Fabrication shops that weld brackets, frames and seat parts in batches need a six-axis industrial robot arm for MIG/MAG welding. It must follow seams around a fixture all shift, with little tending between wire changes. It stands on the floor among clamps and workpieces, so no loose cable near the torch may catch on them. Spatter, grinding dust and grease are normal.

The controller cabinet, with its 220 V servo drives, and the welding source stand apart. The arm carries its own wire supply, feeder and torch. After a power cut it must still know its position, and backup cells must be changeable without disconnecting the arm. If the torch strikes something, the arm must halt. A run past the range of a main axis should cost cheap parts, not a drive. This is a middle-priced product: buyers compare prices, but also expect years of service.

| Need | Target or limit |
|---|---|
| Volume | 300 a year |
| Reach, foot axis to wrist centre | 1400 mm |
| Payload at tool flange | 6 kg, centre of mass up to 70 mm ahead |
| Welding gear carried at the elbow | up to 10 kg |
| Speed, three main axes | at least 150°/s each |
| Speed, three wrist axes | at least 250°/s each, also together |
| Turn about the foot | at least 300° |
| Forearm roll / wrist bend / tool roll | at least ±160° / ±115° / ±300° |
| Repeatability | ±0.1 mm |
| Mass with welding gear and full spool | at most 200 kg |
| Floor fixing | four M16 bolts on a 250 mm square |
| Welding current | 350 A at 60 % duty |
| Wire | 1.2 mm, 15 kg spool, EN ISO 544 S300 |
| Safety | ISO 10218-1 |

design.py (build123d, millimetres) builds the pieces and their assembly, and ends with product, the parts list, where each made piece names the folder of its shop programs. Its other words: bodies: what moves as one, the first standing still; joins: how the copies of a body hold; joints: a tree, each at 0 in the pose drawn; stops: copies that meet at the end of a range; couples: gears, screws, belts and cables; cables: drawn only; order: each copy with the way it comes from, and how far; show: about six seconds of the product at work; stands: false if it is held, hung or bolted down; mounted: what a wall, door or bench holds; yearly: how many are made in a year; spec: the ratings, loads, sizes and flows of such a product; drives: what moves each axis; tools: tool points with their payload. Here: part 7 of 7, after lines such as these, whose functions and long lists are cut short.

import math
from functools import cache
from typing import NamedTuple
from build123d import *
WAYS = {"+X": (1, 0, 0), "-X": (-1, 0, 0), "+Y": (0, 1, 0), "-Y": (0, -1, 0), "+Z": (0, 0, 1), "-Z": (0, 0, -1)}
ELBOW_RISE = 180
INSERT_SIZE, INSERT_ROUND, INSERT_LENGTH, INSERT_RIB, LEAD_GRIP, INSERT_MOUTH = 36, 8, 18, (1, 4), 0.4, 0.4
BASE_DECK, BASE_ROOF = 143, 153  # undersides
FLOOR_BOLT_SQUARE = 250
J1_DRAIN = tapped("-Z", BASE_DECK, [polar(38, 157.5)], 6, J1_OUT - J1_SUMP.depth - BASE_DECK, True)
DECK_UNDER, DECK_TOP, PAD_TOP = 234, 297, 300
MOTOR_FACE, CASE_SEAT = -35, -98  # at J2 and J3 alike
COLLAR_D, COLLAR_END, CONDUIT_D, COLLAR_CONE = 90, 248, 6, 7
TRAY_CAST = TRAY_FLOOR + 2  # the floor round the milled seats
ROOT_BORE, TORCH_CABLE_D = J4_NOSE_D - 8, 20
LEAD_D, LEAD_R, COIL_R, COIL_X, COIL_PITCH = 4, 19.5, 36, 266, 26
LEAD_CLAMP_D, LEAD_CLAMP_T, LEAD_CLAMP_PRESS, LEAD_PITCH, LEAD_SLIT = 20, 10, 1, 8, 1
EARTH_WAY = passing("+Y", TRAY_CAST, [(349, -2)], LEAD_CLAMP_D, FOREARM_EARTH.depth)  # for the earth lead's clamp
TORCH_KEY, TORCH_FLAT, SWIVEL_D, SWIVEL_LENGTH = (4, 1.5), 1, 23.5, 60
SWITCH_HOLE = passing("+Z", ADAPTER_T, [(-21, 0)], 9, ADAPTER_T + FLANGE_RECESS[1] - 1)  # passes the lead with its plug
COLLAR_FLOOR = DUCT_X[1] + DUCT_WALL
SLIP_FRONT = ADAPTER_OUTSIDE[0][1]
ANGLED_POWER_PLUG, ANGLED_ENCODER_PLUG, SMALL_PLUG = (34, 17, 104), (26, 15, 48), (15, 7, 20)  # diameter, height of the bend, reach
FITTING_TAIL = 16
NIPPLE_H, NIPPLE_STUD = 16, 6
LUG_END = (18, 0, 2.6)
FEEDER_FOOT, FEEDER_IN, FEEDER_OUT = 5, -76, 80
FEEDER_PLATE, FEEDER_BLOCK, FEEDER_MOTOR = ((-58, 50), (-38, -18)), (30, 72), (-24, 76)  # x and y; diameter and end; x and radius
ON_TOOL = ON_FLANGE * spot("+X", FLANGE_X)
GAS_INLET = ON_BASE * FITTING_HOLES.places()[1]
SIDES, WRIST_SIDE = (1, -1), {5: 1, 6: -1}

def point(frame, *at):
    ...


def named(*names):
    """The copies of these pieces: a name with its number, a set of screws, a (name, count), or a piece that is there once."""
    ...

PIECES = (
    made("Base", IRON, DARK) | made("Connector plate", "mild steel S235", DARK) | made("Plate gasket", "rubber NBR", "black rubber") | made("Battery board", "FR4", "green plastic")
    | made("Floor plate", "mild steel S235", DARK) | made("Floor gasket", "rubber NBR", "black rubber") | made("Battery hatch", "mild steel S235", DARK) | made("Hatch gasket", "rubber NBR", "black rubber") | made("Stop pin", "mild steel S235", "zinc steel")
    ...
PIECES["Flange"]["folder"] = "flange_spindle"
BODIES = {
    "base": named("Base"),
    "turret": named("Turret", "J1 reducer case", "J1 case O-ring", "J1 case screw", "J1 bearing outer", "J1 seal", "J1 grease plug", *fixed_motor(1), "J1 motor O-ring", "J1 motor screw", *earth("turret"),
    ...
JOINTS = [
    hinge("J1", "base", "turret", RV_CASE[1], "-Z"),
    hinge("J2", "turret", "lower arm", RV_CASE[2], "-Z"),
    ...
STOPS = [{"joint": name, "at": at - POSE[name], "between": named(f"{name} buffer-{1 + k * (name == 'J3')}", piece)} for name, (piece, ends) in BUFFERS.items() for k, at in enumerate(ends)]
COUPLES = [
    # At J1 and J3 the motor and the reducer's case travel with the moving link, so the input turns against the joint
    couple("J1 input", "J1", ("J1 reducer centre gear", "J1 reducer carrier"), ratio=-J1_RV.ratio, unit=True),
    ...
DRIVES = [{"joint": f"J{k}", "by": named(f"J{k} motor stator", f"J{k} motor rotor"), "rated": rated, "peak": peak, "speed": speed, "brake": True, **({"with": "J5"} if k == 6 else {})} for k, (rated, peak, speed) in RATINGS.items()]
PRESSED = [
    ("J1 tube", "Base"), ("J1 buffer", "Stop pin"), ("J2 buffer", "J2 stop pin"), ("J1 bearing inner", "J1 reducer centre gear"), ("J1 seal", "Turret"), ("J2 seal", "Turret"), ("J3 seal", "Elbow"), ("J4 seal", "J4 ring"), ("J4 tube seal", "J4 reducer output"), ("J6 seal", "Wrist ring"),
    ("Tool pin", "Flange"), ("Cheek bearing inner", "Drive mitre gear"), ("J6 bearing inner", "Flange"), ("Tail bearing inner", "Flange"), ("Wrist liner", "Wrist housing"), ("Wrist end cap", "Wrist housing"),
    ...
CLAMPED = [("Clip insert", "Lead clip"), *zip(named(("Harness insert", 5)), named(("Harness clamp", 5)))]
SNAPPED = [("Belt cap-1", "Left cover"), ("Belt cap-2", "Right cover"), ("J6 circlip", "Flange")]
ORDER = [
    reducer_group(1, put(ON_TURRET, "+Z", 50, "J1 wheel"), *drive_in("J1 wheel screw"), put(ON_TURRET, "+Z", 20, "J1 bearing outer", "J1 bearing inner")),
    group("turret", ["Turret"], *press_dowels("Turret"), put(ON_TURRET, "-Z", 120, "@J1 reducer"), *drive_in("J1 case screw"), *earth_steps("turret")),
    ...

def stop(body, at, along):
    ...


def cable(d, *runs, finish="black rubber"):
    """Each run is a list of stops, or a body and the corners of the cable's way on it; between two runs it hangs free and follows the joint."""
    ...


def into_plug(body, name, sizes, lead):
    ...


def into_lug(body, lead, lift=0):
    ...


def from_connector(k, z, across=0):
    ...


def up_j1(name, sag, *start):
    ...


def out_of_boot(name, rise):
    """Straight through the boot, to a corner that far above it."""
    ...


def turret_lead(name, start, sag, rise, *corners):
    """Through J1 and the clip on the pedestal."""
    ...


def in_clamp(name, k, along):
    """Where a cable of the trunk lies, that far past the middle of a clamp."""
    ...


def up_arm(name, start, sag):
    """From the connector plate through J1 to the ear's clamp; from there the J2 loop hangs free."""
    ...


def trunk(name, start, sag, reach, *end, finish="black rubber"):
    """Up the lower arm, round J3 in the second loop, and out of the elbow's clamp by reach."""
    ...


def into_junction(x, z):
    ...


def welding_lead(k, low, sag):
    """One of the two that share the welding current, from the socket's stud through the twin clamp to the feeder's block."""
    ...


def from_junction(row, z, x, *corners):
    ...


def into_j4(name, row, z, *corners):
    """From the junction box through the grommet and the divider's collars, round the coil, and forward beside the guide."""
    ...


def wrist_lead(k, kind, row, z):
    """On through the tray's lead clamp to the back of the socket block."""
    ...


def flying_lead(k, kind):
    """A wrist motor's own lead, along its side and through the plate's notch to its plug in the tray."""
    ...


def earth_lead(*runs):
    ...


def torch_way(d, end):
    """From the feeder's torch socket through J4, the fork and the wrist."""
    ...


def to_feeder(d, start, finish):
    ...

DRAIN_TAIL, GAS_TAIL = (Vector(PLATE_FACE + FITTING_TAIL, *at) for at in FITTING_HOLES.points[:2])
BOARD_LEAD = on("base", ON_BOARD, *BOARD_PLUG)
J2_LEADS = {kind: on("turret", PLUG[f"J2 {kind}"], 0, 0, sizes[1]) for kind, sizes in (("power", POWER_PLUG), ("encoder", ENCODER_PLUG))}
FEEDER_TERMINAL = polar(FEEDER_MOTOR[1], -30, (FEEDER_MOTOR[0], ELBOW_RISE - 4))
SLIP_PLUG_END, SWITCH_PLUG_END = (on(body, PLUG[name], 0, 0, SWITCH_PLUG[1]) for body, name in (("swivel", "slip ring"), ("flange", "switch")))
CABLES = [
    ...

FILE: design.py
    turret_lead("J2 encoder", from_connector(1, 52, 6), 16, 21, (118, 60, 316), J2_LEADS["encoder"] - Vector(0, 0, 50), J2_LEADS["encoder"]),
    trunk("signal", from_connector(1, 84, 6), 38, 44, *into_junction(14, 8)),
    trunk("power", from_connector(0, 84), 26, 56, *into_junction(-4, 22)),
    welding_lead(1, -6, 56), welding_lead(2, 6, 56),
    trunk("gas", (GAS_TAIL, GAS_TAIL + Vector(60, 0, 0)), 80, 104, (76, -120, ELBOW_RISE + 36), (FEEDER_PLATE[0][1] + 24, -28, ELBOW_RISE + 20), (FEEDER_PLATE[0][1], -28, ELBOW_RISE + 20), finish="blue plastic"),
    cable(6, ("base", DRAIN_TAIL, DRAIN_TAIL + Vector(60, 0, 0), (*J1_DRAIN.points[0], 84), (*J1_DRAIN.points[0], BASE_DECK - NIPPLE_H)), finish="clear"),  # J1 grease drain
    cable(4, ("base", BOARD_LEAD, BOARD_LEAD + Vector(50, 0, 0), (-140, 0, 124), *from_connector(1, 106, 8)[::-1]), finish="red plastic"),  # long enough for the hatch to come out
    earth_lead(("base", *from_connector(0, 108), *into_lug("base", 32, 2.4))),
    earth_lead(up_j1("turret earth", 70, *from_connector(0, 66, 10)), ("turret", *out_of_boot("turret earth", 17), (-50, 0, PAD_TOP + 30), *into_lug("turret", 30))),
    earth_lead(*up_arm("arm earth", from_connector(0, 100, -8), 56), ("lower arm", in_clamp("arm earth", 2, -INSERT_LENGTH / 2), in_clamp("arm earth", 2, 186), *into_lug("lower arm", 8, 1))),
    earth_lead(from_junction(0, 112, 107, (107, MOTOR_FACE + LUG_END[2], 112), (107, MOTOR_FACE + LUG_END[2], 48), *into_lug("elbow", 30))),
    earth_lead(*into_j4("earth", 1, 146, *[(EARTH_WAY.points[0][0], y, EARTH_WAY.points[0][1] + LEAD_PITCH / 2) for y in (COIL_R, TRAY_CAST + 14)], into_lug("forearm", 0)[1])),
    cable(6, from_junction(0, 104, 101, (101, -20, 104), *into_plug("elbow", "J3 power", SMALL_PLUG, 81))),
    cable(5, from_junction(1, 104, 93, (93, -10, 104), (93, 10, 64), *into_plug("elbow", "J3 encoder", SMALL_PLUG, 73))),
    cable(6, from_junction(0, 120, 100, (80, -81, 116), (FEEDER_TERMINAL[0], -81, FEEDER_TERMINAL[1]))),
    cable(5, from_junction(0, 146, 98, (98, 5, 146), *into_plug("elbow", "J4 power", SMALL_PLUG, 19))),
    cable(5, from_junction(1, 136, 90, (90, 26, 136), *into_plug("elbow", "J4 encoder", SMALL_PLUG, 23))),
    wrist_lead(5, "encoder", 1, 156), wrist_lead(5, "power", 0, 156), wrist_lead(6, "power", 0, 166), wrist_lead(6, "encoder", 1, 168),
    *[flying_lead(k, kind) for k in WRIST_SIDE for kind in ("power", "encoder")],
    cable(3, from_junction(0, 176, 106, (106, -36, ELBOW_RISE + 2), (FEEDER_OUT - 4, -36, ELBOW_RISE + 2), (FEEDER_OUT - 4, -12, ELBOW_RISE))),  # switch lead
    torch_way(3, ("swivel", (-SWIVEL_LENGTH - 55, 0, 0), (-SWIVEL_LENGTH - 45, 0, 0), SLIP_PLUG_END - Vector(8, 0, 0), SLIP_PLUG_END)),  # the pair lies in the torch cable, and leaves its jacket behind the swivel
    cable(3, ("flange", (*SWITCH_HOLE.points[0], SLIP_FRONT), (*SWITCH_HOLE.points[0], SLIP_FRONT + 6), SWITCH_PLUG_END - Vector(0, 0, 6), SWITCH_PLUG_END)),  # the slip ring's lead
    # The torch cable is cut 10 long and lies loose in divider, guide and liner, so that it swings wide through the fork as J5 bends
    torch_way(TORCH_CABLE_D, [stop("swivel", (-SWIVEL_LENGTH, 0, 0), WAYS["+X"])]),
    to_feeder(1.2, 25, "copper"),  # welding wire
    to_feeder(CONDUIT_D, COLLAR_FLOOR + 5, "clear"),  # its conduit
]

SHOW = [
    {"move": {"J1": -75, "J2": 36, "J3": 4, "J4": 13, "J5": 10, "J6": 0}, "seconds": 1.5},
    {"move": {"J1": -55, "J2": 44, "J3": 2, "J4": 38, "J5": 4, "J6": -40}, "seconds": 0.8},
    {"move": {"J1": -5, "J2": 44, "J3": 2, "J4": -12, "J5": 4, "J6": 40}, "seconds": 1.8, "steady": True},
    {"move": {"J1": 95, "J2": 6, "J3": -30, "J4": 100, "J5": 55, "J6": 180}, "seconds": 1.4},
    {"move": {"J1": 0, "J2": 0, "J3": 0, "J4": 0, "J5": 0, "J6": 0}, "seconds": 1.2},
]

product = {
    "name": "Six-axis arc welding robot, 1400 mm reach, 6 kg payload",
    "yearly": 300,
    "pieces": PIECES,
    "bodies": BODIES,
    "joins": [[*named(*pair), how] for how, pairs in (("press", PRESSED), ("clamp", CLAMPED), ("snap", SNAPPED), ("glue", [("Wire outlet", "Spool pan")])) for pair in pairs],
    "joints": JOINTS,
    "stops": STOPS,
    "couples": COUPLES,
    "drives": DRIVES,
    "tools": [{"on": "Flange-1", "at": point(ON_TOOL), "payload_kg": 6}],
    "cables": CABLES,
    "order": ORDER,
    "show": SHOW,
    "stands": False,
    "mounted": ["Base-1"],
    "spec": {
        "grams": 176000,  # an estimate: 150 kg for the arm, 26 for the feeder, torch, spool holder and wire
        "volts": 220,
        "loads": [{"on": "Flange-1", "newtons": 60}, {"on": "Feeder shelf-1", "newtons": 100}],
        "mates": [["Base-1", f"holes {FLOOR_BOLT_SQUARE}"]],
        "flows": [{"of": "argon", "bar": 4, "in": point(GAS_INLET, 0, 0, 12), "out": point(GAS_INLET, 0, 0, 2 - FITTING_TAIL), "bore": 4}],
    },
}
